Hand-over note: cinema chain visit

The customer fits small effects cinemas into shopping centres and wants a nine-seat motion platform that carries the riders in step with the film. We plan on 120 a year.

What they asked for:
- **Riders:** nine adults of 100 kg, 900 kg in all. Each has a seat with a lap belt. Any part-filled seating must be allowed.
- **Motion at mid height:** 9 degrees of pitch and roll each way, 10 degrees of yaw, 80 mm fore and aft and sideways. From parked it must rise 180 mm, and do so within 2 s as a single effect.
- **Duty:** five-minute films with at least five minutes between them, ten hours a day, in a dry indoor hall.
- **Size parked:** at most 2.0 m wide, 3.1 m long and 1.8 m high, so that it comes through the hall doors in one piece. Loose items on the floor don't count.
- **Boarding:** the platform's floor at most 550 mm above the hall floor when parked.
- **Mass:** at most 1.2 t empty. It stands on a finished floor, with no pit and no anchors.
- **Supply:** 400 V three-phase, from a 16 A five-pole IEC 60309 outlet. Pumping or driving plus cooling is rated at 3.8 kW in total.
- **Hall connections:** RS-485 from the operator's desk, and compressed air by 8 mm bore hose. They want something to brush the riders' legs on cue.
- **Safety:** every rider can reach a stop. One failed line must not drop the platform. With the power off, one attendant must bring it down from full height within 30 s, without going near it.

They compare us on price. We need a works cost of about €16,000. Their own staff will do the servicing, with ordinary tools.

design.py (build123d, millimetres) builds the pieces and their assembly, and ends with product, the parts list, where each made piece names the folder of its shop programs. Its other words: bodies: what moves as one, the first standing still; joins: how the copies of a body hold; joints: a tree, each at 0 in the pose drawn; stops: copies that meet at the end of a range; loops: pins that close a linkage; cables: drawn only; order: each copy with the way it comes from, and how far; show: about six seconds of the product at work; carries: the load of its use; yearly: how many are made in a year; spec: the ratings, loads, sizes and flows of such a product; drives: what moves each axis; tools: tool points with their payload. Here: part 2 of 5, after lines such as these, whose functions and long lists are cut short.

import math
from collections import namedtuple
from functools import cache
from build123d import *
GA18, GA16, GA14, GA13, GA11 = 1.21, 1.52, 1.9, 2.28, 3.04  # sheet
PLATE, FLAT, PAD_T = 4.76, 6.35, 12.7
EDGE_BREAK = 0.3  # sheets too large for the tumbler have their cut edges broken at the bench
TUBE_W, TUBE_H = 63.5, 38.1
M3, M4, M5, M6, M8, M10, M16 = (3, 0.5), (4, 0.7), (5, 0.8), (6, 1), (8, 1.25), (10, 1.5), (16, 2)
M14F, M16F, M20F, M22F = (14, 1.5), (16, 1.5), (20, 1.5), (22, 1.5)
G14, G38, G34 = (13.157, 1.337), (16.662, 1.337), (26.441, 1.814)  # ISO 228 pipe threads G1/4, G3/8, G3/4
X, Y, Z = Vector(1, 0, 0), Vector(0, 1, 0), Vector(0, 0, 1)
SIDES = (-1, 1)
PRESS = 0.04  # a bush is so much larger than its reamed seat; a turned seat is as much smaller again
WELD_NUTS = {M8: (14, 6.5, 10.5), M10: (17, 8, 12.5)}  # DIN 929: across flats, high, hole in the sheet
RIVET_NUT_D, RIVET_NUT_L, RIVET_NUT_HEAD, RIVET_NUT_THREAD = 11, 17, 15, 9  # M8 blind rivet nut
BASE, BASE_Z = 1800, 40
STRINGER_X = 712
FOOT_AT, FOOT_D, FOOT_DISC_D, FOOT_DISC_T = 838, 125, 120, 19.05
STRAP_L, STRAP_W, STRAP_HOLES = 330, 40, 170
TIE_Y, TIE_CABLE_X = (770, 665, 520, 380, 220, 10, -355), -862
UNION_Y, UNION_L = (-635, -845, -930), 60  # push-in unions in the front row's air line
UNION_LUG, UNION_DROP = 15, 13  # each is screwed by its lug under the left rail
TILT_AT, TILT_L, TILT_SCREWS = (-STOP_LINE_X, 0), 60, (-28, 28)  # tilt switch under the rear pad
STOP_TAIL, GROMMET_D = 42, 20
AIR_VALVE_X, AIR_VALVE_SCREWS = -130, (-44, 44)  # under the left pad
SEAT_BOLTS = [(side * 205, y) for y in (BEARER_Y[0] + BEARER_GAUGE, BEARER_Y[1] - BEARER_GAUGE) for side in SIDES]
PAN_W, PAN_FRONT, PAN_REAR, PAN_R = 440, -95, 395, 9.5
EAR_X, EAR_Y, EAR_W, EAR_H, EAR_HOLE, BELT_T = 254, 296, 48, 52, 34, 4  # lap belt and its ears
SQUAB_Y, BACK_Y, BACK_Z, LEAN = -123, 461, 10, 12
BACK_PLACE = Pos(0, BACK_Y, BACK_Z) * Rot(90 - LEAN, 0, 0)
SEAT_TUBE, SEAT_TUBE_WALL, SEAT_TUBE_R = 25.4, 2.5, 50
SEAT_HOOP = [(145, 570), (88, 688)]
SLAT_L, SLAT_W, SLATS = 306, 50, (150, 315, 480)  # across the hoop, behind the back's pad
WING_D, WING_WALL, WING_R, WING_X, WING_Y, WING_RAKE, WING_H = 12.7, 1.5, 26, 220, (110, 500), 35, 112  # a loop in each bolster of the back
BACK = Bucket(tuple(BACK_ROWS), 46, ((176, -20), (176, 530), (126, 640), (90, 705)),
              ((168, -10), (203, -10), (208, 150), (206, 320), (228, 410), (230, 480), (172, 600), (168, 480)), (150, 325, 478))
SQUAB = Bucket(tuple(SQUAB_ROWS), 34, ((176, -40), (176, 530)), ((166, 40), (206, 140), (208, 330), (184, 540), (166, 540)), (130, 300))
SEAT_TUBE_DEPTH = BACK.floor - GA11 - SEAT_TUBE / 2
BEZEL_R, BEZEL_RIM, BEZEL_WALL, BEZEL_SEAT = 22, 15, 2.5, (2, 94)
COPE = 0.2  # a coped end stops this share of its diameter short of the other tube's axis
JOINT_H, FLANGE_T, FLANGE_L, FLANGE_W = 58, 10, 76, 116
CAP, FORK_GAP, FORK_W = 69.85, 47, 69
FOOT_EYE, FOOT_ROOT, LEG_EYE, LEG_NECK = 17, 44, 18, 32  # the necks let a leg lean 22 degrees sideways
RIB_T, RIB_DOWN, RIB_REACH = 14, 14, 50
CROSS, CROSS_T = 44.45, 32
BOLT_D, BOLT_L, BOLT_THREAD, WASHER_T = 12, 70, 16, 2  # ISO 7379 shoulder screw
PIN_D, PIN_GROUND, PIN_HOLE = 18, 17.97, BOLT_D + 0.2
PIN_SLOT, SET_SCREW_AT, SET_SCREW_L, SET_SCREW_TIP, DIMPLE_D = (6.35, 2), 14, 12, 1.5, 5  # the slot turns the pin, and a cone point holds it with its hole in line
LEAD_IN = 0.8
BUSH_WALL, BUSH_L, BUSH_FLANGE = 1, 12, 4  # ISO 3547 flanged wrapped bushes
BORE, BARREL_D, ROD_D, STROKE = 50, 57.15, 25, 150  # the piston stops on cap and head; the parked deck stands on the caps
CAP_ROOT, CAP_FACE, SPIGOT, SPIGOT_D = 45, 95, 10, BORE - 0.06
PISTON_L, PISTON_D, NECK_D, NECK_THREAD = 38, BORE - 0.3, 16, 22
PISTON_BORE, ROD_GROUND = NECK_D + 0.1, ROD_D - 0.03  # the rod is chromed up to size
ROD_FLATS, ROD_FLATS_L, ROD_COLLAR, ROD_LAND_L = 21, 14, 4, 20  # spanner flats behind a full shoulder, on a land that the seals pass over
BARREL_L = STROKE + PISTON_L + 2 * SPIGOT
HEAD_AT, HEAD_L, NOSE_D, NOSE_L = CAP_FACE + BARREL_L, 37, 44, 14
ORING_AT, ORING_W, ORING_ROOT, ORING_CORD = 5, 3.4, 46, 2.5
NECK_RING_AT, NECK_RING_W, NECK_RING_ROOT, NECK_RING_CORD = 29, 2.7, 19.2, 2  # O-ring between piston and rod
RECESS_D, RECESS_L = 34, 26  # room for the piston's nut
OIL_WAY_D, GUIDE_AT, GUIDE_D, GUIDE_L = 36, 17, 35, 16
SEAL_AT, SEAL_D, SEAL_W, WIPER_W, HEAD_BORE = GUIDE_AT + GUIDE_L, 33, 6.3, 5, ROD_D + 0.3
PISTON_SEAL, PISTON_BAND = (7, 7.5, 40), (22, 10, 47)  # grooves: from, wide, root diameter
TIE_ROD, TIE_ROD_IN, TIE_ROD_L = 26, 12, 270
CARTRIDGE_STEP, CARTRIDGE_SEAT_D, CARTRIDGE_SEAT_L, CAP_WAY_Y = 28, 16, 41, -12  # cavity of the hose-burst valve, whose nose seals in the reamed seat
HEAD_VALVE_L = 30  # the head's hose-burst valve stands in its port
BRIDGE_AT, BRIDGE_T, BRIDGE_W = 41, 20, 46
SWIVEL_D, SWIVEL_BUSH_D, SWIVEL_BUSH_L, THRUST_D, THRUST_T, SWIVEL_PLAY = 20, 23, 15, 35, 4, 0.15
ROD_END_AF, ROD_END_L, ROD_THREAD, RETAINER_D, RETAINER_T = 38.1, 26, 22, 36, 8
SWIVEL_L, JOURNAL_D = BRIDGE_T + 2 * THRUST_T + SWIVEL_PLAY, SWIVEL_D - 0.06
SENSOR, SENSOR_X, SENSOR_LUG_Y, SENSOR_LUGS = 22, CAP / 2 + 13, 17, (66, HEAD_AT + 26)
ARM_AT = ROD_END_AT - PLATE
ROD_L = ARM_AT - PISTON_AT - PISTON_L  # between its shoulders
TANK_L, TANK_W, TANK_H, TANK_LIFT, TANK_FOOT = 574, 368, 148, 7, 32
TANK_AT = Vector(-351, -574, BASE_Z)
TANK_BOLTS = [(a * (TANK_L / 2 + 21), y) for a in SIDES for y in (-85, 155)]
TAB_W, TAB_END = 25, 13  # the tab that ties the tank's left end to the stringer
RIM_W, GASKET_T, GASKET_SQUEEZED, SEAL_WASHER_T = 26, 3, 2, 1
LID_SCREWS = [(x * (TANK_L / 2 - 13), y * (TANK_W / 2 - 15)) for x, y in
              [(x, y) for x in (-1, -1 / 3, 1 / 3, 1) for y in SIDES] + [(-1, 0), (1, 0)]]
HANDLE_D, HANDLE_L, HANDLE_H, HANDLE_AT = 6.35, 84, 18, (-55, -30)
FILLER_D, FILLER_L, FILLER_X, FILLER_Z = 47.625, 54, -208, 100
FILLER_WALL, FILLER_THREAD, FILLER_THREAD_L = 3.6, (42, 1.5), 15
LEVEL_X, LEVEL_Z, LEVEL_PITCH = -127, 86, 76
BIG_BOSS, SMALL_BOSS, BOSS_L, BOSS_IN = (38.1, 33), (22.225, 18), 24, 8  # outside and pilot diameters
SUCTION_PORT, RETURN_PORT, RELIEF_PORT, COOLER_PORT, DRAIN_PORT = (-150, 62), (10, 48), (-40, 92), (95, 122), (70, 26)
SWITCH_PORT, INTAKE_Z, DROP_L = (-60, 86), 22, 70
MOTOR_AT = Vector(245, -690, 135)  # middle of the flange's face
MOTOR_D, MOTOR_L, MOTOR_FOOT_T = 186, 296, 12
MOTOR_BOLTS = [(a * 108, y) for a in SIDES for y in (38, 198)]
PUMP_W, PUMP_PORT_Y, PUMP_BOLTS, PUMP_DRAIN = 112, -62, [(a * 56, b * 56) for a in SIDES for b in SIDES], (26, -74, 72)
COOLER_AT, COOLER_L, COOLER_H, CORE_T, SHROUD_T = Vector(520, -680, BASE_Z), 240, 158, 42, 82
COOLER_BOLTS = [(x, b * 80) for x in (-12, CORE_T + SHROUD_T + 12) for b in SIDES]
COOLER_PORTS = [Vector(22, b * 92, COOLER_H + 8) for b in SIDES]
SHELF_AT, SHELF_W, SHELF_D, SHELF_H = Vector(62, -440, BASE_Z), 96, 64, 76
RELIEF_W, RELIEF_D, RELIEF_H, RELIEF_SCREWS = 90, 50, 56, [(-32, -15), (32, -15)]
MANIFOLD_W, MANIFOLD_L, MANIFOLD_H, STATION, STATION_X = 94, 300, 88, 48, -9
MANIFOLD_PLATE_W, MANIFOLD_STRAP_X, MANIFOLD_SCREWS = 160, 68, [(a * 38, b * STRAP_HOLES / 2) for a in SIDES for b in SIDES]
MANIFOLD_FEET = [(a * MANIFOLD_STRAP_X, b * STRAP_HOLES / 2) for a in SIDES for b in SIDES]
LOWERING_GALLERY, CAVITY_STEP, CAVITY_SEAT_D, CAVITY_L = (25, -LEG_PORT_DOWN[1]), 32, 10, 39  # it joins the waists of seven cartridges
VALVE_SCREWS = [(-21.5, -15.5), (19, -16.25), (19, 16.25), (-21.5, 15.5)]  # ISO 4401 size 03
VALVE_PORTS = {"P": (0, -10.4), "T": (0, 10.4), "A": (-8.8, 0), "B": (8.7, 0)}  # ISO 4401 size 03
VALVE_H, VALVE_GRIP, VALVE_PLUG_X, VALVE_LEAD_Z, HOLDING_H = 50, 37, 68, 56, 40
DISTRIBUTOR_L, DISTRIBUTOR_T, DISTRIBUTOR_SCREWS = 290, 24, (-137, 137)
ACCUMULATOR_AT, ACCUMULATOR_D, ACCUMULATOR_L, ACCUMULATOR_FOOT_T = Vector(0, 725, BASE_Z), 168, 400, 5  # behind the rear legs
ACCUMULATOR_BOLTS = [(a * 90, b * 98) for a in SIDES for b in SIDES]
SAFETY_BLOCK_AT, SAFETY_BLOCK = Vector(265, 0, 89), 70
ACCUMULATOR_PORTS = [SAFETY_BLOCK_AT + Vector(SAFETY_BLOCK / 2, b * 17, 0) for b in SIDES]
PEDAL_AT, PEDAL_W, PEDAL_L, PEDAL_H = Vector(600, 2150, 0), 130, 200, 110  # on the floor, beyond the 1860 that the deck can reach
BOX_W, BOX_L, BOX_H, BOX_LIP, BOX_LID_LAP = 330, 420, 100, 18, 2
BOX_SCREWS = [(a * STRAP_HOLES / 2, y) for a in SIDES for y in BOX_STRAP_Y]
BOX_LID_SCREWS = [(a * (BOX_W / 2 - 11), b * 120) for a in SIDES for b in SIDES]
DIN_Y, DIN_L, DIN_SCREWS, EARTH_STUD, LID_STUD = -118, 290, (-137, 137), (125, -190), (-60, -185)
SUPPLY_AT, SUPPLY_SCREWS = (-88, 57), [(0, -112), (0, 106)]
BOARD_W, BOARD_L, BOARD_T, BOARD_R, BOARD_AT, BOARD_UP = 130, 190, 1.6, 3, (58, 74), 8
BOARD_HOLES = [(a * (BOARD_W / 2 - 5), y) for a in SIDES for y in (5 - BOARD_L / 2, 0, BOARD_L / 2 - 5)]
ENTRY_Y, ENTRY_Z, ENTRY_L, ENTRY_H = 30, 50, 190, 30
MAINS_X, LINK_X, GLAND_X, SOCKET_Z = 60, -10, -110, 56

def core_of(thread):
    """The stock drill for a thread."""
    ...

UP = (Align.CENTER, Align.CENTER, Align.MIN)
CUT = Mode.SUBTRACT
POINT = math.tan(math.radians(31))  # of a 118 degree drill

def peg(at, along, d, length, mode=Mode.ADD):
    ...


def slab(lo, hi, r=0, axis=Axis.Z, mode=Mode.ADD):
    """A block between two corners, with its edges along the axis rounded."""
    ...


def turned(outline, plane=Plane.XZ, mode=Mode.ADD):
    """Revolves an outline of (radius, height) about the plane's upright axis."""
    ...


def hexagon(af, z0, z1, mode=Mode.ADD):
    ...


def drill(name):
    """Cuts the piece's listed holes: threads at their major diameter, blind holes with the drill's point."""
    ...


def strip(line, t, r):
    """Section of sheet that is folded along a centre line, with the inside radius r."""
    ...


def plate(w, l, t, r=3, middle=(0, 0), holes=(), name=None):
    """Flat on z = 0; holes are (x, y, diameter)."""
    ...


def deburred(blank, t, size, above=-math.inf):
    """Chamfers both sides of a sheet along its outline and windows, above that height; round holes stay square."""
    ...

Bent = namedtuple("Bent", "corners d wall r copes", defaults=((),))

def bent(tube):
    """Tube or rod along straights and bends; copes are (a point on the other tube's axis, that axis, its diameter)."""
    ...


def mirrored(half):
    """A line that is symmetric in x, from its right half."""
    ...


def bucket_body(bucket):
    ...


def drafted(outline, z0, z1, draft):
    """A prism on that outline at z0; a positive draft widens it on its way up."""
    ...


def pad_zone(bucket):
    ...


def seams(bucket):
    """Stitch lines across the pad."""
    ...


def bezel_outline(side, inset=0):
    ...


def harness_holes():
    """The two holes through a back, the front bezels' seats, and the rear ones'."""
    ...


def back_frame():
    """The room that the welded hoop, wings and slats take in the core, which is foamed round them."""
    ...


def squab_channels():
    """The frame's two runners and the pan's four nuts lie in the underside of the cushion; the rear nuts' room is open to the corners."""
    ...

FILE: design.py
def make_back_core():
    holes, _, rear_seats = harness_holes()
    with BuildPart() as core:
        add(bucket_body(BACK))
        add(pad_zone(BACK), mode=CUT)
        add([back_frame(), *holes, *rear_seats], mode=CUT)
    return core.part


def make_back_pad():
    holes, front_seats, _ = harness_holes()
    with BuildPart() as pad:
        add(bucket_body(BACK))
        add(pad_zone(BACK), mode=Mode.INTERSECT)
        add([*holes, *front_seats, *seams(BACK)], mode=CUT)
    return pad.part


def make_cushion_core():
    with BuildPart() as core:
        add(bucket_body(SQUAB))
        add(pad_zone(SQUAB), mode=CUT)
        add(squab_channels(), mode=CUT)
    return core.part


def make_cushion_pad():
    with BuildPart() as pad:
        add(bucket_body(SQUAB))
        add(pad_zone(SQUAB), mode=Mode.INTERSECT)
        add(seams(SQUAB), mode=CUT)
    return pad.part


BEZEL_DEEP = (BEZEL_SEAT[1] - BEZEL_SEAT[0]) / 2


def bezel_opening(side, z1=BEZEL_WALL + 1):
    return drafted(bezel_outline(side, BEZEL_RIM + 0.6), -BEZEL_DEEP, z1, 1)


def bezel(side):
    """Half of a harness hole's lining: the flange lies on z = 0, and the sleeve meets the other half's."""
    with BuildPart() as half:
        add(drafted(bezel_outline(side), 0, BEZEL_WALL, -15))
        add(drafted(bezel_outline(side, BEZEL_RIM + 0.6 - BEZEL_WALL), -BEZEL_DEEP, 0, 1))
        fillet(half.faces().filter_by(Plane.XY).sort_by(Axis.Z)[1].inner_wires().edges(), 0.8)
        add(bezel_opening(side), mode=CUT)
    return half.part


def make_left_bezel():
    return bezel(-1)


def make_right_bezel():
    return bezel(1)


def make_seat_pan():
    """The cushion's plate, with two ears for the belt."""
    t, ear = PLATE, EAR_X - PLATE / 2
    with BuildPart() as pan:
        with BuildSketch():
            with Locations((0, (PAN_FRONT + PAN_REAR) / 2)):
                RectangleRounded(PAN_W, PAN_REAR - PAN_FRONT, 30)
            with Locations((0, 150)), GridLocations(1, 108, 1, 4):
                SlotOverall(230, 66, mode=CUT)
            with Locations(SEAT_BOLTS):
                Circle(WELD_NUTS[M8][2] / 2, mode=CUT)
        extrude(amount=t)
        for side in SIDES:
            section = strip([(side * PAN_W / 2, t / 2), (side * ear, t / 2), (side * ear, EAR_H)], t, PAN_R)
            extrude(Plane.XZ.offset(-EAR_Y) * section, EAR_W / 2, both=True)
        peg((-EAR_X, EAR_Y, EAR_HOLE), X, WELD_NUTS[M10][2], 2 * EAR_X, CUT)
    return pan.part


def on_back(x, along):
    return (BACK_PLACE * Pos(x, along, SEAT_TUBE_DEPTH)).position


RUNNER_Z = PLATE + SEAT_TUBE / 2
HEEL = on_back(SEAT_HOOP[0][0], (RUNNER_Z - on_back(0, 0).Z) / math.cos(math.radians(LEAN)))
SEAT_FRAME = Bent(mirrored([(HEEL.X, 60, RUNNER_Z), HEEL, *(on_back(*p) for p in SEAT_HOOP)]), SEAT_TUBE, SEAT_TUBE_WALL, SEAT_TUBE_R)


def make_seat_frame():
    return bent(SEAT_FRAME)


def make_back_slat():
    return plate(SLAT_L, SLAT_W, GA11, 5)


def wing_corners(root):
    """Out from the hoop's side, forward into the bolster, and back; x = 0 is on the hoop's axis."""
    half, out, up = (WING_Y[1] - WING_Y[0]) / 2, WING_X - SEAT_HOOP[0][0], WING_H - SEAT_TUBE_DEPTH
    return [(x, y, z) for y, x, z in mirrored([(half, root, 0), (half, out, 0), (half - WING_RAKE, out, up)])]


BOLSTER_WING = Bent(wing_corners(COPE * SEAT_TUBE * 2), WING_D, WING_WALL, WING_R, [(wing_corners(0)[end], Y, SEAT_TUBE) for end in (0, -1)])
WINGS = [Pos(side * SEAT_HOOP[0][0], sum(WING_Y) / 2, SEAT_TUBE_DEPTH) * Rot(0, 0, 90 - 90 * side) for side in SIDES]


def make_bolster_wing():
    return bent(BOLSTER_WING)


# ================================================================ legs
def foot_cheek():
    """Round about the bolt at the origin, and widening to the flange."""
    down = JOINT_H - FLANGE_T
    flare = math.atan2(FOOT_ROOT / 2, down) - math.asin(FOOT_EYE / math.hypot(FOOT_ROOT / 2, down))
    with BuildSketch() as cheek:
        Circle(FOOT_EYE)
        Polygon(*mirrored([(FOOT_ROOT / 2, -down), (FOOT_EYE * math.cos(flare), FOOT_EYE * math.sin(flare))]), align=None)
    return cheek.sketch


def leg_cheek(root):
    """An eye about the pin at the origin, on a neck that reaches to the root."""
    with BuildSketch() as cheek:
        Circle(LEG_EYE)
        with Locations((0, root / 2)):
            Rectangle(LEG_NECK, abs(root))
    return cheek.sketch


def fork_cheeks(plane, cheek, across):
    for side in SIDES:
        extrude(plane.offset(side * (across + FORK_GAP) / 4) * cheek, (across - FORK_GAP) / 4, both=True)


def root_edges(part, z, reach):
    """The edges at that height, whose middles lie within reach of the axis."""
    return [edge for edge in part.edges().filter_by_position(Axis.Z, z - 0.01, z + 0.01) if math.hypot(edge.center().X, edge.center().Y) < reach]


def foot_fork_casting(stock=0):
    top = FLANGE_T - JOINT_H
    with BuildPart() as fork:
        slab((-FLANGE_L / 2, -FLANGE_W / 2, -JOINT_H - stock), (FLANGE_L / 2, FLANGE_W / 2, top), 12)
        fork_cheeks(Plane.XZ, foot_cheek(), FORK_W)
        for side in SIDES:
            rib = Face(Wire.make_polygon([(side * FORK_W / 2, -RIB_DOWN), (side * FORK_W / 2, top), (side * RIB_REACH, top)]))
            extrude(Plane.YZ * rib, RIB_T / 2, both=True)
        flanks = [edge for edge in fork.edges().filter_by(Axis.Z) if abs(abs(edge.center().X) - RIB_T / 2) < 0.01]
        fillet(flanks + [edge for edge in root_edges(fork, top, FLANGE_W / 2 - 5) if abs(edge.center().X) < FLANGE_L / 2 - 5], 2.5)
    return fork.part


def make_foot_fork():
    with BuildPart() as fork:
        add(foot_fork_casting())
        drill("Foot fork")
    return fork.part


def make_cross_block():
    with BuildPart() as cross:
        Box(CROSS, CROSS, CROSS_T)
        drill("Cross block")
        chamfer([edge for edge in cross.edges().filter_by(GeomType.CIRCLE) if edge.radius > M6[0] / 2 + 1], LEAD_IN)
    return cross.part


def make_cross_pin():
    r, end = PIN_GROUND / 2, FORK_W / 2
    with BuildPart() as pin:
        turned([(0, -end), (r - 1, -end), (r, 1 - end), (r, end - 1), (r - 1, end), (0, end)])
        slab((-PIN_D, -PIN_SLOT[0] / 2, end - PIN_SLOT[1]), (PIN_D, PIN_SLOT[0] / 2, end), mode=CUT)
        drill("Cross pin")
    return pin.part


def spigot(face, way):
    """Outline of the spigot that carries a barrel's O-ring, from the face outward."""
    r, root = SPIGOT_D / 2, ORING_ROOT / 2
    steps = [(r, 0), (r, ORING_AT - ORING_W / 2), (root, ORING_AT - ORING_W / 2), (root, ORING_AT + ORING_W / 2), (r, ORING_AT + ORING_W / 2), (r, SPIGOT - 1), (r - 1, SPIGOT)]
    return [(x, face + way * z) for x, z in steps]


def cap_casting(stock=0):
    with BuildPart() as cap:
        slab((-CAP / 2, -CAP / 2, CAP_ROOT), (CAP / 2, CAP / 2, CAP_FACE + stock))
        fork_cheeks(Plane.YZ, leg_cheek(CAP_ROOT), CAP)
        fillet(root_edges(cap, CAP_ROOT, CAP / 2 - 0.5), 3)
        if stock:
            peg((0, 0, CAP_FACE), Z, SPIGOT_D + 2 * stock, SPIGOT + stock)
            fillet(cap.edges().filter_by(GeomType.CIRCLE).group_by(Axis.Z)[-2], 2)
    return cap.part


def make_cylinder_cap():
    """Rear cap and lower fork in one. Oil passes from the port through the hose-burst valve into the recess."""
    floor = CAP_FACE + SPIGOT - RECESS_L
    with BuildPart() as cap:
        add(cap_casting())
        turned([(0, CAP_FACE), *spigot(CAP_FACE, 1), (0, CAP_FACE + SPIGOT)])
        peg((0, 0, floor), Z, RECESS_D, RECESS_L, CUT)
        drill("Cylinder cap")
    return cap.part


HEAD_TOP = HEAD_L + NOSE_L
HEAD_INSIDE = [(OIL_WAY_D / 2, -SPIGOT), (OIL_WAY_D / 2, GUIDE_AT - 1), ((GUIDE_D - PRESS) / 2, GUIDE_AT), ((GUIDE_D - PRESS) / 2, SEAL_AT),
               (SEAL_D / 2, SEAL_AT), (SEAL_D / 2, SEAL_AT + SEAL_W), (HEAD_BORE / 2, SEAL_AT + SEAL_W),
               (HEAD_BORE / 2, HEAD_TOP - WIPER_W), (SEAL_D / 2, HEAD_TOP - WIPER_W), (SEAL_D / 2, HEAD_TOP - 0.5), (SEAL_D / 2 + 0.5, HEAD_TOP)]


def make_cylinder_head():
    with BuildPart() as head:
        Box(CAP, CAP, HEAD_L, align=UP)
        turned([(0, 0), *spigot(0, -1), (0, -SPIGOT)])
        turned([(0, HEAD_L), (NOSE_D / 2, HEAD_L), (NOSE_D / 2, HEAD_TOP - 1), (NOSE_D / 2 - 1, HEAD_TOP), (0, HEAD_TOP)])
        turned([(0, -SPIGOT), *HEAD_INSIDE, (0, HEAD_TOP)], mode=CUT)
        drill("Cylinder head")
    return head.part


BARREL_LEAD = (0.8, 2.2)  # lead-in for the seals: deep, long


def make_barrel():
    r, (deep, long) = BORE / 2, BARREL_LEAD
    with BuildPart() as barrel:
        turned([(r + deep, 0), (BARREL_D / 2, 0), (BARREL_D / 2, BARREL_L), (r + deep, BARREL_L), (r, BARREL_L - long), (r, long)])
    return barrel.part


def make_piston():
    r, bore = PISTON_D / 2, PISTON_BORE / 2
    grooves = [p for at, wide, root in (PISTON_SEAL, PISTON_BAND) for p in ((r, at), (root / 2, at), (root / 2, at + wide), (r, at + wide))]
    with BuildPart() as piston:
        turned([(bore, 0), (r - 1, 0), (r, 1), *grooves, (r, PISTON_L - 1), (r - 1, PISTON_L), (bore + 1, PISTON_L), (bore, PISTON_L - 1)])
        peg((0, 0, NECK_RING_AT - NECK_RING_W / 2), Z, NECK_RING_ROOT, NECK_RING_W, CUT)
    return piston.part


def make_piston_rod():
    """The origin is on the shoulder that the piston is drawn against."""
    r, neck, stud = ROD_GROUND / 2, NECK_D / 2, M16F[0] / 2
    low, high = -PISTON_L - NECK_THREAD, ROD_L + ROD_THREAD
    with BuildPart() as rod:
        turned([(0, low), (neck - 1.5, low), (neck, low + 1.5), (neck, 0), (r - 0.5, 0), (r, 1.5), (r, ROD_L - ROD_LAND_L - 1.5), (r - 0.5, ROD_L - ROD_LAND_L),
                (r - 0.5, ROD_L), (stud, ROD_L), (stud, high - 1.2), (stud - 1.2, high), (0, high)])
        for side in SIDES:
            slab((side * ROD_FLATS / 2, -r, ROD_L - ROD_COLLAR - ROD_FLATS_L), (side * ROD_D, r, ROD_L - ROD_COLLAR), mode=CUT)
    return rod.part


ROD_END_THREAD, ROD_END_CORE, RETAINER_THREAD = 19, 22.5, 16


def make_rod_end():
    """Screwed on the rod; its journal lets the upper fork swivel."""
    top, r = ROD_END_L + SWIVEL_L, JOURNAL_D / 2
    core = core_of(M16F) / 2
    with BuildPart() as end:
        hexagon(ROD_END_AF, 0, ROD_END_L)
        turned([(0, ROD_END_L), (r, ROD_END_L), (r, top - 0.8), (r - 0.8, top), (0, top)])
        turned([(0, 0), (M16F[0] / 2, 0), (M16F[0] / 2, ROD_END_THREAD), (core, ROD_END_THREAD), (core, ROD_END_CORE), (0, ROD_END_CORE + core * POINT)], mode=CUT)
        peg((0, 0, top), -Z, core_of(M10), top, CUT)
        peg((0, 0, top), -Z, M10[0], RETAINER_THREAD, CUT)
    return end.part


RETAINER_HOLE, RETAINER_SINK = 10.5, 22.4  # ISO 10642 M10


def make_retainer():
    r, hole, sink = RETAINER_D / 2, RETAINER_HOLE / 2, RETAINER_SINK / 2
    with BuildPart() as retainer:
        turned([(hole, 0), (r, 0), (r, RETAINER_T - 1), (r - 1, RETAINER_T), (sink, RETAINER_T), (hole, RETAINER_T - sink + hole)])
    return retainer.part


def rod_fork_casting(stock=0):
    with BuildPart() as fork:
        with BuildSketch(Plane.YZ):
            add(leg_cheek(-BRIDGE_AT))
            with Locations((0, -BRIDGE_AT + 6)):
                Rectangle(BRIDGE_W, BRIDGE_T + 6 + stock, align=(Align.CENTER, Align.MAX))
        extrude(amount=CAP / 2, both=True)
        slab((-FORK_GAP / 2, -CAP, -BRIDGE_AT), (FORK_GAP / 2, CAP, CAP), 3, Axis.Y, CUT)
        if stock:
            peg((0, 0, -BRIDGE_AT), Z, RETAINER_D + 1, stock)
    return fork.part


def make_rod_fork():
    with BuildPart() as fork:
        add(rod_fork_casting())
        peg((0, 0, -BRIDGE_AT), -Z, SWIVEL_BUSH_D, BRIDGE_T, CUT)
        drill("Rod fork")
    return fork.part


def make_sensor_arm():
    with BuildPart() as arm:
        with BuildSketch():
            Circle(20)
            with Locations((SENSOR_X / 2, 0)):
                SlotCenterToCenter(SENSOR_X, 18)
            Circle(M16F[0] / 2 + 0.25, mode=CUT)
            with Locations((SENSOR_X, 0)):
                Circle(2.75, mode=CUT)
        extrude(amount=PLATE)
    return arm.part


# ================================================================ tank, manifold and control box
def make_tank_shell():
    t, half, floor = GA13, (TANK_W - GA13) / 2, TANK_LIFT + GA13 / 2
    with BuildPart() as shell:
        extrude(Plane.YZ * strip([(-half, TANK_H), (-half, floor), (half, floor), (half, TANK_H)], t, t), TANK_L / 2, both=True)
        for x, z, d in ((FILLER_X, FILLER_Z, 40), *((LEVEL_X, LEVEL_Z + side * LEVEL_PITCH / 2, 10.5) for side in SIDES)):
            peg((x, -TANK_W / 2, z), Y, d, t, CUT)
        peg((SWITCH_PORT[0], TANK_W / 2, SWITCH_PORT[1]), -Y, BIG_BOSS[1] + 0.2, t, CUT)
    return shell.part


def tank_end(side, ports, edge):
    """An end wall, with the foot that is screwed to the power plate."""
    t, x = GA13, side * (TANK_L + GA13) / 2
    with BuildPart() as end:
        extrude(Plane.XZ * strip([(x, TANK_H), (x, t / 2), (x + side * TANK_FOOT, t / 2)], t, t), TANK_W / 2, both=True)
        for (y, z), boss in ports:
            peg((side * TANK_L / 2, y, z), X * side, boss[1] + 0.2, t, CUT)
        for x, y in TANK_BOLTS:
            peg((x, y, 0), Z, 9, t, CUT)
    return deburred(end.part, t, edge)


def make_tank_left_end(edge=EDGE_BREAK):
    return tank_end(-1, [(DRAIN_PORT, SMALL_BOSS)], edge)


def make_tank_right_end(edge=EDGE_BREAK):
    return tank_end(1, [(SUCTION_PORT, BIG_BOSS), (RETURN_PORT, BIG_BOSS), (RELIEF_PORT, SMALL_BOSS), (COOLER_PORT, SMALL_BOSS)], edge)


def make_tank_tab():
    """The origin is on its screw."""
    reach = STRINGER_X + TANK_AT.X - TANK_L / 2 - GA13
    return plate(reach + TAB_END, TAB_W, GA11, middle=((reach - TAB_END) / 2, 0), holes=[(0, 0, 6.6)])


BAFFLE_H, BAFFLE_L, BAFFLE_Y = 105, 430, -65  # oil goes round it from the return to the suction


def make_tank_baffle():
    return plate(BAFFLE_L, BAFFLE_H, GA13, 6)


def tank_frame(t, holes=(), name=None):
    with BuildPart() as frame:
        add(plate(TANK_L + 2 * GA13, TANK_W, t, holes=holes, name=name))
        slab((RIM_W - TANK_L / 2, RIM_W - TANK_W / 2, 0), (TANK_L / 2 - RIM_W, TANK_W / 2 - RIM_W, t), 15, mode=CUT)
    return frame.part


def make_tank_rim():
    return tank_frame(FLAT, name="Tank rim")


def make_tank_gasket():
    """At its free thickness; the lid squeezes it by a third."""
    return tank_frame(GASKET_T, [(x, y, 6.6) for x, y in LID_SCREWS])


def make_tank_lid():
    return plate(TANK_L + 2 * GA13, TANK_W, GA13, holes=[(x, y, 6.6) for x, y in LID_SCREWS])


HANDLE = Bent(mirrored([(HANDLE_L / 2, 0, 0), (HANDLE_L / 2, 0, HANDLE_H)]), HANDLE_D, 0, 8)


def make_lid_handle():
    return bent(HANDLE)


def make_filler_neck():
    """Along Z, mitred at 45 degrees to the tank's front."""
    with BuildPart() as neck:
        with BuildSketch(Plane.XY.offset(-FILLER_D)):
            Circle(FILLER_D / 2)
            Circle(FILLER_D / 2 - FILLER_WALL, mode=CUT)
        extrude(amount=FILLER_L + FILLER_D)
        split(bisect_by=Plane.XY.rotated((45, 0, 0)))
        peg((0, 0, FILLER_L), -Z, FILLER_THREAD[0], FILLER_THREAD_L, CUT)
    return neck.part


def tank_boss(boss, thread):
    """A weld socket: its shoulder lies on the wall at z = 0, and the pilot goes through."""
    r, pilot, top = boss[0] / 2, boss[1] / 2, BOSS_L - BOSS_IN
    with BuildPart() as socket:
        turned([(thread[0] / 2, -BOSS_IN), (pilot, -BOSS_IN), (pilot, 0), (r, 0), (r, top - 0.5), (r - 0.5, top), (thread[0] / 2, top)])
    return socket.part


def make_large_boss():
    return tank_boss(BIG_BOSS, G34)


def make_small_boss():
    return tank_boss(SMALL_BOSS, G14)


def make_relief_shelf():
    t, half = PLATE, (SHELF_W - PLATE) / 2
    with BuildPart() as shelf:
        extrude(Plane.XZ * strip([(-half, 0), (-half, SHELF_H - t / 2), (half, SHELF_H - t / 2), (half, 0)], t, t), SHELF_D / 2, both=True)
        drill("Relief shelf")
    return shelf.part


def make_manifold():
    """Six valve faces on z = 0, over a pressure, a tank and a lowering gallery."""
    with BuildPart() as manifold:
        Box(MANIFOLD_W, MANIFOLD_L, MANIFOLD_H, align=(Align.CENTER, Align.CENTER, Align.MAX))
        drill("Manifold")
    return manifold.part


def make_manifold_plate():
    return plate(MANIFOLD_PLATE_W, STRAP_HOLES + 40, FLAT, 6, holes=[(x, y, 6.6) for x, y in MANIFOLD_FEET + MANIFOLD_SCREWS])


BOX_STUDS = [(x, DIN_Y) for x in DIN_SCREWS] + [(SUPPLY_AT[0] + x, SUPPLY_AT[1] + y) for x, y in SUPPLY_SCREWS]
BOARD_POSTS = [(BOARD_AT[0] + x, BOARD_AT[1] + y) for x, y in BOARD_HOLES]
ENTRY_SCREWS = [ENTRY_Y + side * (ENTRY_L / 2 + 8) for side in SIDES]


def make_control_box(edge=EDGE_BREAK):
    """A tray whose end walls lap the long ones, and are welded to them; the long walls carry a lip for the lid's nuts."""
    t, x, y = GA16, (BOX_W - GA16) / 2, (BOX_L - GA16) / 2
    with BuildPart() as box:
        long_walls = strip(mirrored([(x - BOX_LIP, BOX_H - t / 2), (x, BOX_H - t / 2), (x, t / 2)]), t, t)
        extrude(Plane.XZ * long_walls, BOX_L / 2 - t - 0.5, both=True)
        for side in SIDES:
            slab((-BOX_W, side * (BOX_L / 2 - 3 * t), 0), (BOX_W, side * BOX_L, 3 * t), mode=CUT)
        extrude(Plane.YZ * strip(mirrored([(y, BOX_H), (y, t / 2)]), t, t), BOX_W / 2 - 3 * t, both=True)
        for side in SIDES:
            slab((-BOX_W / 2, side * (BOX_L / 2 - t), 3 * t), (BOX_W / 2, side * BOX_L / 2, BOX_H))
        for spots, d in ((BOX_SCREWS, 6.6), ([*BOX_STUDS, EARTH_STUD], M5[0]), (BOARD_POSTS, 4.2)):
            for u, v in spots:
                peg((u, v, 0), Z, d, t, CUT)
        for u, v in BOX_LID_SCREWS:
            peg((u, v, BOX_H), -Z, 5.4, t, CUT)
        slab((x - t, ENTRY_Y - ENTRY_L / 2, ENTRY_Z - ENTRY_H / 2), (x + t, ENTRY_Y + ENTRY_L / 2, ENTRY_Z + ENTRY_H / 2), 4, Axis.X, CUT)
        for v in ENTRY_SCREWS:
            peg((x - t, v, ENTRY_Z), X, 3.7, 2 * t, CUT)
        for u, d in ((MAINS_X, 32.5), (LINK_X, 16.5), (GLAND_X, 16.5)):
            peg((u, y - t, SOCKET_Z), Y, d, 2 * t, CUT)
    return deburred(box.part, t, edge, above=4 * t)


def box_cover(t, *holes):
    return plate(BOX_W + 2 * BOX_LID_LAP, BOX_L + 2 * BOX_LID_LAP, t, holes=[*holes, *((x, y, 4.5) for x, y in BOX_LID_SCREWS)])


def make_box_lid(edge=EDGE_BREAK):
    return deburred(box_cover(GA16, (*LID_STUD, M5[0])), GA16, edge)


def make_box_gasket():
    """At its free thickness; the lid squeezes it by a third, on the lips and on the end walls' edges."""
    x, y = BOX_W / 2 - BOX_LIP, BOX_L / 2 - BOX_LIP / 2
    with BuildPart() as gasket:
        add(box_cover(GASKET_T))
        slab((-x, -y, 0), (x, y, GASKET_T), 5, mode=CUT)
    return gasket.part


def make_valve_controller():
    return plate(BOARD_W, BOARD_L, BOARD_T, BOARD_R, holes=[(x, y, 3.2) for x, y in BOARD_HOLES])


# ================================================================ standard parts and bought units
SOCKET_HEADS = {4: (7, 3), 5: (8.5, 4), 6: (10, 5), 8: (13, 6), 10: (16, 8)}  # ISO 4762: head, key
HEX_HEADS = {6: (10, 4), 8: (13, 5.3), 10: (16, 6.4)}  # ISO 4017: across flats, high
NUTS = {"M5": (5, 8, 4.7), "M6": (6, 10, 5.2), "M8": (8, 13, 6.8), "M10": (10, 16, 8.4), "M10 thin": (10, 16, 5), "M14 thin": (14, 21, 7), "M16 thin": (16, 24, 8), "M16": (16, 24, 14.8)}


def shank(d, length):
    turned([(0, 0), (d / 2, 0), (d / 2, 0.6 - length), (d / 2 - 0.6, -length), (0, -length)])


def make_cap_screw(d, length):
    head, key = SOCKET_HEADS[d]
    with BuildPart() as screw:
        shank(d, length)
        turned([(0, 0), (head / 2, 0), (head / 2, 0.9 * d), (head / 2 - 0.1 * d, d), (0, d)])
        hexagon(key, 0.45 * d, d, CUT)
    return screw.part


def make_hex_screw(d, length):
    with BuildPart() as screw:
        shank(d, length)
        hexagon(HEX_HEADS[d][0], 0, HEX_HEADS[d][1])
    return screw.part


def make_button_screw(d, length, head, high):
    with BuildPart() as screw:
        shank(d, length)
        turned([(0, 0), (head / 2, 0), (head / 2, 0.15 * high), (0.45 * head, 0.4 * high), (0.2 * head, high), (0, high)])
        hexagon(0.55 * d, 0.4 * high, high, CUT)
    return screw.part


def make_countersunk_screw():
    sink = (RETAINER_SINK - M10[0]) / 2
    with BuildPart() as screw:
        shank(M10[0], 20)
        turned([(0, 0), (RETAINER_SINK / 2, 0), (M10[0] / 2, -sink), (0, -sink)])
        hexagon(6, -4, 0, CUT)
    return screw.part


def make_shoulder_screw():
    """ISO 7379: the origin is under the head."""
    with BuildPart() as screw:
        shank(M10[0], BOLT_L + BOLT_THREAD)
        turned([(0, -BOLT_L), (BOLT_D / 2 - 0.02, -BOLT_L), (BOLT_D / 2 - 0.02, 0), (9, 0), (9, 8), (8, 9), (0, 9)])
        hexagon(6, 4, 9, CUT)
    return screw.part


def make_set_screw():
    """ISO 4027: the origin is on its top face."""
    r, tip = M6[0] / 2, SET_SCREW_TIP / 2
    with BuildPart() as screw:
        turned([(0, 0), (r, 0), (r, r - tip - SET_SCREW_L), (tip, -SET_SCREW_L), (0, -SET_SCREW_L)])
        hexagon(3, -3.5, 0, CUT)
    return screw.part


def make_nut(size, collar=0):
    d, af, high = NUTS[size]
    with BuildPart() as nut:
        hexagon(af, 0, high)
        if collar:
            turned([(0, high), (0.47 * af, high), (0.4 * af, high + collar), (0, high + collar)])
        peg((0, 0, 0), Z, d, high + collar, CUT)
    return nut.part


def make_weld_nut(size):
    """On z = 0, with its pilot in the sheet's hole."""
    af, high, hole = WELD_NUTS[size]
    with BuildPart() as nut:
        hexagon(af, 0, high)
        peg((0, 0, 0), -Z, hole - 0.2, 1)
        peg((0, 0, -1), Z, size[0], high + 1, CUT)
    return nut.part


def make_rivet_nut():
    """Its head lies on z = 0. The bulge that setting raises behind the wall is left off"""
    r, thread, clear = RIVET_NUT_D / 2, M8[0] / 2, RIVET_NUT_THREAD - RIVET_NUT_L
    with BuildPart() as nut:
        turned([(thread, -RIVET_NUT_L), (r, -RIVET_NUT_L), (r, 0), (RIVET_NUT_HEAD / 2, 0), (RIVET_NUT_HEAD / 2, 1.5), (r - 1, 1.5), (r - 1, clear), (thread, clear)])
    return nut.part


def make_ring(inside, outside, long, flange=0, flange_t=0):
    """A washer, seal or bush on z = 0; a flange lies under it."""
    foot = [(inside / 2, -flange_t), (flange / 2, -flange_t), (flange / 2, 0)] if flange else [(inside / 2, 0)]
    with BuildPart() as ring:
        turned([*foot, (outside / 2, 0), (outside / 2, long), (inside / 2, long)])
    return ring.part


def make_pivot_bush(pin):
    """Its flange lies inside the fork, against the cross block; the other end leads into the seat, and leads the pin in."""
    with BuildPart() as bush:
        add(make_ring(pin, pin + 2 * BUSH_WALL + PRESS, BUSH_L - BUSH_WALL, pin + 2 * BUSH_FLANGE, BUSH_WALL))
        chamfer(bush.edges().filter_by(GeomType.CIRCLE).group_by(Axis.Z)[-1], 0.4)
    return bush.part


def make_guide_band():
    with BuildPart() as band:
        add(make_ring(PISTON_BAND[2], BORE - 0.05, PISTON_BAND[1] - 0.3))
        slab((0, -1, 0), (BORE, 1, PISTON_BAND[1]), mode=CUT)
    return band.part


def make_piston_seal():
    """It fills its groove's width at the root, and its crown stands out beyond the bore."""
    root, crown, half = PISTON_SEAL[2] / 2, BORE / 2 + 0.7, PISTON_SEAL[1] / 2 - 0.15
    with BuildPart() as seal:
        turned([(root, -half), (root + 1.5, -half), (crown, -1.2), (crown, 1.2), (root + 1.5, half), (root, half)])
    return seal.part


def make_o_ring(bore, cord):
    with BuildPart() as ring:
        Torus((bore + cord) / 2, cord / 2)
    return ring.part

def make_lip_seal(inside, outside, wide):
    """A U-cup whose lips, at z = 0, stand out beyond its groove and its rod."""
    a, b, lip = inside / 2, outside / 2, 0.3
    with BuildPart() as seal:
        turned([(a - lip, 0), (a + 1, 0), ((a + b) / 2, wide / 2), (b - 1, 0), (b + lip, 0), (b, wide), (a + 0.1, wide)])
    return seal.part


def make_wiper():
    r = ROD_D / 2
    with BuildPart() as wiper:
        turned([(r + 0.6, 0), (SEAL_D / 2 + 0.1, 0), (SEAL_D / 2 + 0.1, WIPER_W), (r + 1.5, WIPER_W), (r - 0.5, WIPER_W + 1.5), (r - 0.5, WIPER_W - 0.5)])
    return wiper.part


def make_tie_rod():
    with BuildPart() as rod:
        shank(M8[0], TIE_ROD_L)
    return rod.part


def make_hose_burst_valve():
    """Oil enters its nose, and leaves at its waist."""
    nose, tip = CARTRIDGE_SEAT_D / 2 - 0.02, 2 - CARTRIDGE_SEAT_L
    with BuildPart() as valve:
        turned([(0, tip), (nose, tip), (nose, -CARTRIDGE_STEP), (7, -CARTRIDGE_STEP), (7, -12), (10, -12), (10, 0), (0, 0)])
        hexagon(24, 0, 9)
        peg((0, 0, 9), Z, 14, 12)
    return valve.part


def make_head_burst_valve():
    with BuildPart() as valve:
        shank(G14[0], 10)
        hexagon(19, 0, HEAD_VALVE_L)
        peg((0, 0, HEAD_VALVE_L), -Z, G14[0], 12, CUT)
        peg((0, 0, -10), Z, 6, HEAD_VALVE_L, CUT)
    return valve.part


SENSOR_FROM, SENSOR_TO, SENSOR_LUG_T, SLIDER_L = SENSOR_LUGS[0] - 8, SENSOR_LUGS[1] + 30, 4, 222


def make_sensor_body():
    """Lies along the leg on the upper faces of cap and head; drawn in the leg's own frame."""
    with BuildPart() as body:
        slab((CAP / 2, -SENSOR / 2, SENSOR_FROM), (CAP / 2 + SENSOR + 2, SENSOR / 2, SENSOR_TO), 2)
        for z in SENSOR_LUGS:
            slab((CAP / 2, 0, z - 8), (CAP / 2 + SENSOR_LUG_T, SENSOR_LUG_Y + 6, z + 8))
            peg((CAP / 2, SENSOR_LUG_Y, z), X, 4.5, SENSOR_LUG_T, CUT)
        peg((SENSOR_X, 0, SENSOR_TO), -Z, 7.2, SLIDER_L, CUT)
    return body.part


def make_sensor_slider():
    with BuildPart() as slider:
        peg((SENSOR_X, 0, ARM_AT), -Z, 7, SLIDER_L)
        peg((SENSOR_X, 0, ARM_AT), Z, M5[0], 12)
    return slider.part


Fitting = namedtuple("Fitting", "thread af hose rise reach")  # reach: of an elbow, along X; 0 for a straight one
LEG_FITTING, LEG_ELBOW = Fitting(G14, 17, 12, 44, 0), Fitting(G14, 17, 12, 30, 44)
LINE_FITTING, LINE_ELBOW = Fitting(G38, 22, 16, 48, 0), Fitting(G38, 22, 16, 40, 52)
RETURN_FITTING, HOSE_TAIL, BLOCK_ELBOW = Fitting(G34, 32, 16, 48, 0), Fitting(G34, 32, 25, 40, 0), Fitting(G14, 24, 12, 16, 70)
SWAN_NECK, CLIP_AT, CLIP_W = Vector(32, 0, 85), 18, 12


def fitting_tip(place, fitting):
    """Where its hose starts, and which way."""
    tip = place * Pos(fitting.reach, 0, fitting.rise)
    return tip.position, (tip * Pos(X if fitting.reach else Z)).position - tip.position


def make_fitting(fitting):
    """Stud, swivel nut and crimped ferrule of a hose end."""
    d, af, hose, rise, reach = fitting.thread[0], *fitting[1:]
    pipe = 0.75 * hose
    with BuildPart() as part:
        shank(d, 10)
        hexagon(af, 0, 6)
        peg((0, 0, 6), Z, pipe, 2)
        hexagon(af - 1, 8, 17)
        if reach:
            add(bent(Bent([(0, 0, 17), (0, 0, rise), (reach - 22, 0, rise)], pipe, 0, pipe)))
            peg((reach, 0, rise), -X, hose + 3, 22)
        else:
            peg((0, 0, 17), Z, pipe, 2)
            peg((0, 0, 19), Z, hose + 3, rise - 19)
            peg((0, 0, -10), Z, pipe - 3, rise + 10, CUT)
    return part.part


def make_hose_tail():
    """With the end of the suction hose on its barbs"""
    with BuildPart() as tail:
        shank(G34[0], 10)
        hexagon(HOSE_TAIL.af, 0, 8)
        peg((0, 0, 8), Z, HOSE_TAIL.hose, HOSE_TAIL.rise - 8)
        peg((0, 0, -10), Z, 17, HOSE_TAIL.rise + 10, CUT)
    return tail.part


def make_hose_clip():
    worm = Vector(-9, HOSE_TAIL.hose / 2 + 4.5, CLIP_W / 2)
    with BuildPart() as clip:
        add(make_ring(HOSE_TAIL.hose, HOSE_TAIL.hose + 1.6, CLIP_W))
        peg(worm, X, 8.6, 18)
        peg(worm, -X, 7, 6)
    return clip.part


def make_block_elbow():
    half, rise, reach = BLOCK_ELBOW.af / 2, BLOCK_ELBOW.rise, BLOCK_ELBOW.reach
    with BuildPart() as elbow:
        shank(G14[0], 10)
        slab((-half, -half, 0), (half, half, rise + half), 2)
        for start, end, d in ((half, reach, 9), (half + 6, half + 20, 18), (reach - 26, reach, BLOCK_ELBOW.hose + 3)):
            peg((start, 0, rise), X, d, end - start)
    return elbow.part


def make_drain_elbow():
    """An elbow in the pump's drain port, and the bent hose end that rises from it."""
    with BuildPart() as elbow:
        shank(G14[0], 10)
        slab((-9, -9, 0), (9, 9, 26), 2)
        peg((9, 0, 17), X, 16, 8)
        add(bent(Bent([(9, 0, 17), (SWAN_NECK.X, 0, 17), SWAN_NECK - Z * 26], 9, 0, 14)))
        peg(SWAN_NECK, -Z, LEG_FITTING.hose + 3, 26)
    return elbow.part


def make_drop_pipe():
    """Its tube points along Y."""
    with BuildPart() as pipe:
        shank(G14[0], 10)
        hexagon(17, 0, 8)
        peg((0, 0, -10), Z, 9, 18, CUT)
        add(bent(Bent([(0, 0, 8), (0, 0, 34), (0, DROP_L, 34)], 12, 1.5, 18)))
    return pipe.part


def make_plug(thread, af):
    with BuildPart() as plug:
        shank(thread[0], 10)
        hexagon(af, 0, 7)
    return plug.part


def make_return_filter():
    with BuildPart() as can:
        shank(G34[0], 10)
        hexagon(32, 0, 8)
        peg((0, 0, 8), Z, 72, 150)
        peg((0, 0, -10), Z, 18, 150, CUT)
    return can.part


def make_strainer():
    """An elbow leads along Y into a flat hood, which draws only through the mesh in its underside."""
    mouth = SUCTION_PORT[1] - INTAKE_Z
    with BuildPart() as strainer:
        shank(G34[0], 10)
        hexagon(32, 0, 16)
        add(bent(Bent([(0, 0, 16), (0, 0, 50), (0, mouth - 18, 50)], 25, 2.5, 18)))
        slab((-27, mouth - 18, 22), (27, mouth, 182), 10, Axis.Y)
        slab((-25, mouth - 16, 24), (25, mouth, 180), 8, Axis.Y, CUT)
        peg((0, mouth - 18, 50), Y, 20, 2, CUT)
        peg((0, 0, -10), Z, 20, 26, CUT)
    return strainer.part


OIL_SWITCH_L = 34


def make_oil_switch():
    with BuildPart() as switch:
        shank(G34[0], 10)
        hexagon(32, 0, 8)
        peg((0, 0, 8), Z, 22, OIL_SWITCH_L - 8)
        peg((0, 0, -10), -Z, 10, 30)
        peg((0, 0, -40), -Z, 18, 45)
    return switch.part


CHECK_TOP = Vector(76, 0, 68)


def make_check_valve():
    """Stands upright on an elbow in the pump's outlet; the stud points to -X."""
    with BuildPart() as valve:
        peg((0, 0, 0), -X, G38[0], 10)
        peg((0, 0, 0), X, 24, 16)
        add(bent(Bent([(16, 0, 0), (CHECK_TOP.X, 0, 0), (CHECK_TOP.X, 0, 28)], 13, 0, 16)))
        peg((CHECK_TOP.X, 0, 26), Z, 29, CHECK_TOP.Z - 26)
        peg(CHECK_TOP, -Z, G38[0], 12, CUT)
    return valve.part


def make_filler_cap():
    r = FILLER_D / 2
    with BuildPart() as cap:
        turned([(0, -10), (FILLER_THREAD[0] / 2, -10), (FILLER_THREAD[0] / 2, 0), (r + 3, 0), (r + 3, 12), (r, 15), (0, 16)])
    return cap.part


def make_level_gauge():
    """Its face looks along Z; two hollow studs go through the wall."""
    with BuildPart() as gauge:
        slab((-21, -57, 0), (21, 57, 15), 14)
        slab((-9, -28, 12), (9, 28, 15), 3, mode=CUT)
        peg((0, -26, 12), Y, 5, 52)
        for side in SIDES:
            peg((0, side * LEVEL_PITCH / 2, 0), -Z, M10[0], 12)
            peg((0, side * LEVEL_PITCH / 2, 15), Z, 15, 4)
    return gauge.part


MOTOR_LEAD = Vector(-118, 160, 26)


def make_motor():
    """The shaft lies along Y, from the flange's face."""
    r, foot = MOTOR_D / 2, BASE_Z - MOTOR_AT.Z
    with BuildPart() as motor:
        turned([(0, 0), (r, 0), (r, 14), (r - 22, 18), (r - 12, 34), (r - 12, 222), (r, 224), (r, MOTOR_L - 16), (r - 16, MOTOR_L), (0, MOTOR_L)], Plane.XY)
        for k in range(-8, 9):
            with Locations(Rot(0, 14 * k + 7 * (k > 0) - 7 * (k < 0), 0)):
                slab((-1.5, 36, r - 14), (1.5, 220, r))
        slab((-120, 20, foot), (120, 216, foot + MOTOR_FOOT_T), 8)
        slab((-60, 40, foot), (60, 200, foot + 40))
        slab((-136, 66, -42), (-r + 20, 160, 46), 8, Axis.X)
        peg((0, 128, r - 14), Z, 16, 18)
        with Locations(Plane((0, 128, r + 14), z_dir=Y)):
            Torus(13, 4)
        for x, y in MOTOR_BOLTS:
            peg((x, y, foot), Z, 10, MOTOR_FOOT_T, CUT)
        peg((0, 0, 0), Y, 95.1, 8, CUT)
        peg((0, 0, 0), Y, 19.1, 44, CUT)
        for x, z in PUMP_BOLTS:
            peg((x, 0, z), Y, M10[0], 14, CUT)
    return motor.part


def make_pump():
    """Variable vane pump: flange on y = 0, body toward -Y, compensator on top."""
    w = PUMP_W / 2
    with BuildPart() as pump:
        slab((-68, -12, -68), (68, 0, 68), 12, Axis.Y)
        peg((0, 0, 0), Y, 95, 6)
        peg((0, 0, 0), Y, 19, 40)
        peg((0, -12, 0), -Y, 92, 22)
        slab((-w, -98, -w + 4), (w, -30, w - 4), 24, Axis.Y)
        slab((-w + 4, -112, -w + 6), (w - 4, -98, w - 6), 22, Axis.Y)
        peg((0, -112, 0), -Y, 76, 16)
        peg((0, -128, 0), -Y, 62, 1.5)
        slab((-26, -90, 40), (26, -38, 94), 7)
        peg((0, PUMP_PORT_Y, 94), Z, 32, 10)
        peg((0, PUMP_PORT_Y, 104), Z, 12, 14)
        for a in SIDES:
            peg((0, PUMP_PORT_Y, 0), X * a, 46, w + 8)
            for b in SIDES:
                peg((a * 37, -112, b * 35), -Y, 15, 7)
        for x, z in PUMP_BOLTS:
            peg((x, 0, z), -Y, 11, 12, CUT)
        peg((-w - 8, PUMP_PORT_Y, 0), X, G34[0], 14, CUT)
        peg((w + 8, PUMP_PORT_Y, 0), -X, G38[0], 14, CUT)
        peg(PUMP_DRAIN, -X, G14[0], 12, CUT)
    return pump.part


def make_cooler_core():
    half = COOLER_L / 2
    with BuildPart() as core:
        slab((0, 2 - half, 0), (CORE_T, half - 2, COOLER_H))
        for k in range(11):
            slab((0, 26 - half, 12 + 13 * k), (5, half - 26, 19 + 13 * k), mode=CUT)
        for y in (side * (half - inset) for side in SIDES for inset in (5, 14, 23)):  # ribs on the header tanks
            slab((-2, y - 1.5, 3), (0, y + 1.5, COOLER_H))
        slab((-22, -95, 0), (0, 95, 3))
        for x, y in COOLER_BOLTS[:2]:
            peg((x, y, 0), Z, 9, 3, CUT)
        for port in COOLER_PORTS:
            peg(port, -Z, 28, 8)
            peg(port, -Z, G14[0], 12, CUT)
    return core.part


FAN_LEAD = Vector(CORE_T + 62, -COOLER_L / 2 - 12, 88)


def make_cooler_fan():
    """The blue shroud, whose side plates reach over the core, with the fan in it."""
    half, back = COOLER_L / 2, CORE_T + SHROUD_T
    with BuildPart() as fan:
        slab((CORE_T, -half, 0), (back, half, COOLER_H))
        for side in SIDES:
            slab((10, side * half, 0), (CORE_T, side * (half - 2), COOLER_H))
        peg((back, 0, COOLER_H / 2), -X, 140, 40, CUT)
        peg((back, 0, COOLER_H / 2), -X, 60, 40)
        for k in range(5):
            with Locations(Pos(back - 20, 0, COOLER_H / 2) * Rot(72 * k, 0, 0) * Rot(0, 0, 35)):
                slab((-1, -20, 24), (1, 20, 64))
        for k in range(-3, 4):
            slab((back - 2, -half, COOLER_H / 2 + 18 * k - 1), (back, half, COOLER_H / 2 + 18 * k + 1))
        slab((back, -95, 0), (back + 22, 95, 3))
        for x, y in COOLER_BOLTS[2:]:
            peg((x, y, 0), Z, 9, 3, CUT)
        slab((FAN_LEAD.X - 15, -half - 26, 112), (FAN_LEAD.X + 15, -half, 148), 4, Axis.Y)
        peg(FAN_LEAD, Z, 16, 24)
        slab(FAN_LEAD + Vector(-26, -7, -8), (FAN_LEAD.X + 10, -half, FAN_LEAD.Z), 2)  # cable clip
        peg(FAN_LEAD, -Z, 8, 8, CUT)
        for z in (36, 112):
            peg((CORE_T + 14, -half, z), -Y, 14, 4)
    return fan.part


def make_relief_valve():
    """Pressure comes in on the right, spilt oil leaves on the left, and the gauge stands in the front."""
    x, y = RELIEF_W / 2, RELIEF_D / 2
    with BuildPart() as valve:
        slab((-x, -y, 0), (x, y, RELIEF_H), 3)
        peg((0, 0, RELIEF_H), Z, 22, 14)
        peg((0, 0, RELIEF_H + 14), Z, 32, 10)
        for u, v in RELIEF_SCREWS:
            peg((u, v, 0), Z, 6.6, RELIEF_H, CUT)
        for at, way in (((x, 8, 28), -X), ((-x, 8, 28), X), ((0, -y, 34), Y)):
            peg(at, way, G14[0], 12, CUT)
    return valve.part


def make_pressure_gauge():
    with BuildPart() as gauge:
        shank(G14[0], 10)
        hexagon(17, 0, 12)
        turned([(0, 12), (31, 12), (31, 36), (34, 36), (34, 42), (28, 42), (28, 39), (0, 39)])
    return gauge.part


def make_solenoid_valve():
    with BuildPart() as valve:
        slab((-35, -23, 0), (35, 23, VALVE_H), 3)
        for side in SIDES:
            peg((side * 35, 0, 26), X * side, 43, 58)
            peg((side * 93, 0, 26), X * side, 28, 12)
            slab((side * (VALVE_PLUG_X - 14), -14, 42), (side * (VALVE_PLUG_X + 14), 14, VALVE_LEAD_Z + 8), 3)
        for x, y in VALVE_SCREWS:
            peg((x, y, 0), Z, 5.5, VALVE_H, CUT)
            peg((x, y, VALVE_GRIP), Z, 9.5, VALVE_H, CUT)
        for x, y in VALVE_PORTS.values():
            peg((x, y, 0), Z, 7, 10, CUT)
    return valve.part


def make_holding_valve():
    """A sandwich plate under a solenoid valve, with a counterbalance cartridge for each of the leg's two lines."""
    with BuildPart() as valve:
        slab((-42, -23, 0), (42, 23, HOLDING_H), 3)
        for side in SIDES:
            peg((side * 42, 0, HOLDING_H / 2), X * side, 26, 26)
            peg((side * 68, 0, HOLDING_H / 2), X * side, 12, 16)
        for spots, d in ((VALVE_SCREWS, 5.5), (VALVE_PORTS.values(), 7)):
            for x, y in spots:
                peg((x, y, 0), Z, d, HOLDING_H, CUT)
    return valve.part


def make_lowering_regulator():
    """Oil passes between its nose and its waist."""
    nose, tip, r = CAVITY_SEAT_D / 2 - 0.02, 1 - CAVITY_L, M14F[0] / 2
    with BuildPart() as cartridge:
        turned([(0, tip), (nose, tip), (nose, -CAVITY_STEP), (4, -CAVITY_STEP), (4, -10), (r, -10), (r, 0), (0, 0)])
        hexagon(19, 0, 10)
    return cartridge.part


LOWERING_VALVE_L = 60


def make_lowering_valve():
    """The cable's sheath stands in its head, and the wire pulls the poppet off its seat."""
    with BuildPart() as valve:
        add(make_lowering_regulator())
        peg((0, 0, 10), Z, 17, 34)
        peg((0, 0, 10), Z, 9, LOWERING_VALVE_L - 10)
    return valve.part


def make_lowering_pedal():
    """A treadle under a hood that is open toward +Y; the cable leaves the closed end."""
    x = PEDAL_W / 2
    with BuildPart() as pedal:
        slab((-x, 0, 0), (x, PEDAL_L, PEDAL_H), 10, Axis.Y)
        slab((2 - x, 2, 2), (x - 2, PEDAL_L, PEDAL_H - 2), 8, Axis.Y, CUT)
        extrude(Plane.YZ * Face(Wire.make_polygon([(20, 2), (PEDAL_L - 10, 2), (PEDAL_L - 10, 12), (20, 42)])), x - 25, both=True)
    return pedal.part


DUMP_LEAD = SAFETY_BLOCK_AT + Vector(-30, 58, 0)


def make_accumulator():
    """Lies along X in two clamps, with its safety block on the oil port. The dump valve's coil lies behind the block, out of the rear leg's sweep."""
    middle, half = Z * SAFETY_BLOCK_AT.Z, Vector(1, 1, 1) * SAFETY_BLOCK / 2
    with BuildPart() as accumulator:
        peg(middle - X * ACCUMULATOR_L / 2, X, ACCUMULATOR_D, ACCUMULATOR_L)
        fillet(accumulator.edges().filter_by(GeomType.CIRCLE), 56)
        peg(middle, -X, 32, ACCUMULATOR_L / 2 + 35)
        peg(middle, X, 52, SAFETY_BLOCK_AT.X)
        slab(SAFETY_BLOCK_AT - half, SAFETY_BLOCK_AT + half, 3)
        peg(SAFETY_BLOCK_AT, Y, 36, 80)
        peg(DUMP_LEAD, X, 18, 20)
        for x, y in ACCUMULATOR_BOLTS[1::2]:
            peg(middle + X * (x - 15), X, ACCUMULATOR_D + 4, 30)
            slab((x - 15, -y - 10, 0), (x + 15, y + 10, ACCUMULATOR_FOOT_T))
            slab((x - 15, -55, 0), (x + 15, 55, 35))
        for x, y in ACCUMULATOR_BOLTS:
            peg((x, y, 0), Z, 9, ACCUMULATOR_FOOT_T, CUT)
        for port in ACCUMULATOR_PORTS:
            peg(port, -X, G38[0], 12, CUT)
    return accumulator.part


def make_valve_distributor():
    """Gathers the twelve coil leads into one cable."""
    with BuildPart() as bar:
        slab((-10, -DISTRIBUTOR_L / 2, 0), (10, DISTRIBUTOR_L / 2, DISTRIBUTOR_T), 3)
        for y in DISTRIBUTOR_SCREWS:
            peg((0, y, 0), Z, 4.5, DISTRIBUTOR_T, CUT)
            peg((0, y, 6), Z, 8.5, DISTRIBUTOR_T, CUT)
    return bar.part


def make_rubber_foot():
    high = BASE_Z - FOOT_DISC_T
    with BuildPart() as foot:
        turned([(0, 0), (FOOT_D / 2 - 5, 0), (FOOT_D / 2, 4), (FOOT_D / 2, high - 3), (FOOT_DISC_D / 2, high), (0, high)])
        peg((0, 0, high), Z, M16[0], FOOT_DISC_T - 1)
    return foot.part


def make_cable_tie(cable):
    """Round the left base rail, and over the deck's cable where that lies on it."""
    x, z, t = TUBE_W / 2, TUBE_H / 2, 1.3
    over = TIE_CABLE_X + BASE / 2 - x
    inside = [(-x, -z), (x, -z), (x, z), *([(over + 4, z + 10.4), (over - 4, z + 10.4)] if cable else []), (-x, z)]
    with BuildPart() as tie:
        with BuildSketch(Plane.XZ):
            Polygon(*inside, align=None)
            offset(amount=t)
            Polygon(*inside, align=None, mode=CUT)
        extrude(amount=3.8, both=True)
    return tie.part


def make_air_fitting(long):
    """A bulkhead fitting; the collar lies on z = 0, and the tubes go on behind."""
    with BuildPart() as fitting:
        shank(M14F[0], 18)
        hexagon(17, 0, 5)
        peg((0, 0, 5), Z, 13, long - 5)
        peg((0, 0, -18), Z, 6, long + 18, CUT)
    return fitting.part


def make_air_union():
    """The air line is drawn right through it"""
    with BuildPart() as union:
        turned([(r, z) for z, r in mirrored([(UNION_L / 2, 4), (UNION_L / 2, 7), (UNION_L / 2 - 4, 7), (UNION_L / 2 - 4, 9), (10, 9), (8, 6.5)])])
        slab((-3, -UNION_DROP, -6), (3, -5, 6))
        slab((-UNION_LUG - 7, -UNION_DROP, -6), (3, 4 - UNION_DROP, 6))
        peg((-UNION_LUG, -UNION_DROP, 0), Y, 4.5, 4, CUT)
    return union.part


def make_air_valve():
    with BuildPart() as valve:
        slab((-14, -52, 0), (14, 52, 4))
        slab((-14, -36, 4), (14, 36, 32), 2)
        slab((-11, -34, 32), (11, -4, 58), 2)
        for y in AIR_VALVE_SCREWS:
            peg((0, y, 0), Z, 4.5, 4, CUT)
    return valve.part


def make_stop_button():
    with BuildPart() as button:
        turned([(0, -STOP_TAIL), (10, -STOP_TAIL), (10, -14), (11, -14), (11, 0), (15, 0), (15, 8), (9, 8), (9, 16), (20, 16), (20, 24), (14, 29), (0, 30)])
    return button.part


def make_grommet():
    r = GROMMET_D / 2
    with BuildPart() as grommet:
        turned([(r - 3, 2), (r + 2, 2), (r + 2, 0), (r, 0), (r, -GA14), (r + 1.5, -GA14), (r, -GA14 - 2), (r - 3, -GA14 - 2)])
    return grommet.part


def make_tilt_switch():
    with BuildPart() as switch:
        slab((-35, -TILT_L / 2, 0), (35, TILT_L / 2, 4), 5)
        slab((-20, -TILT_L / 2, 4), (20, TILT_L / 2, 43), 3)
        for x in TILT_SCREWS:
            peg((x, 0, 0), Z, 4.5, 4, CUT)
    return switch.part


def make_lap_belt():
    """Buckled over the empty cushion, with the spare 700 of its webbing wound up in the retractor."""
    x, t = EAR_X + BELT_T / 2, BELT_T
    with BuildPart() as belt:
        extrude(Plane.XZ * strip(mirrored([(x, 14), (x, 66), (232, 91), (150, 99)]), t, 8), EAR_W / 2, both=True)
        slab((-38, -27, 99), (38, 27, 114), 8)
        slab((EAR_X - 4, -31, EAR_H + 4), (EAR_X + 39, 31, EAR_H + 66), 10, Axis.Y)
        peg((-x - t, 0, EAR_HOLE), X, 10.5, 2 * (x + t), CUT)
    return belt.part
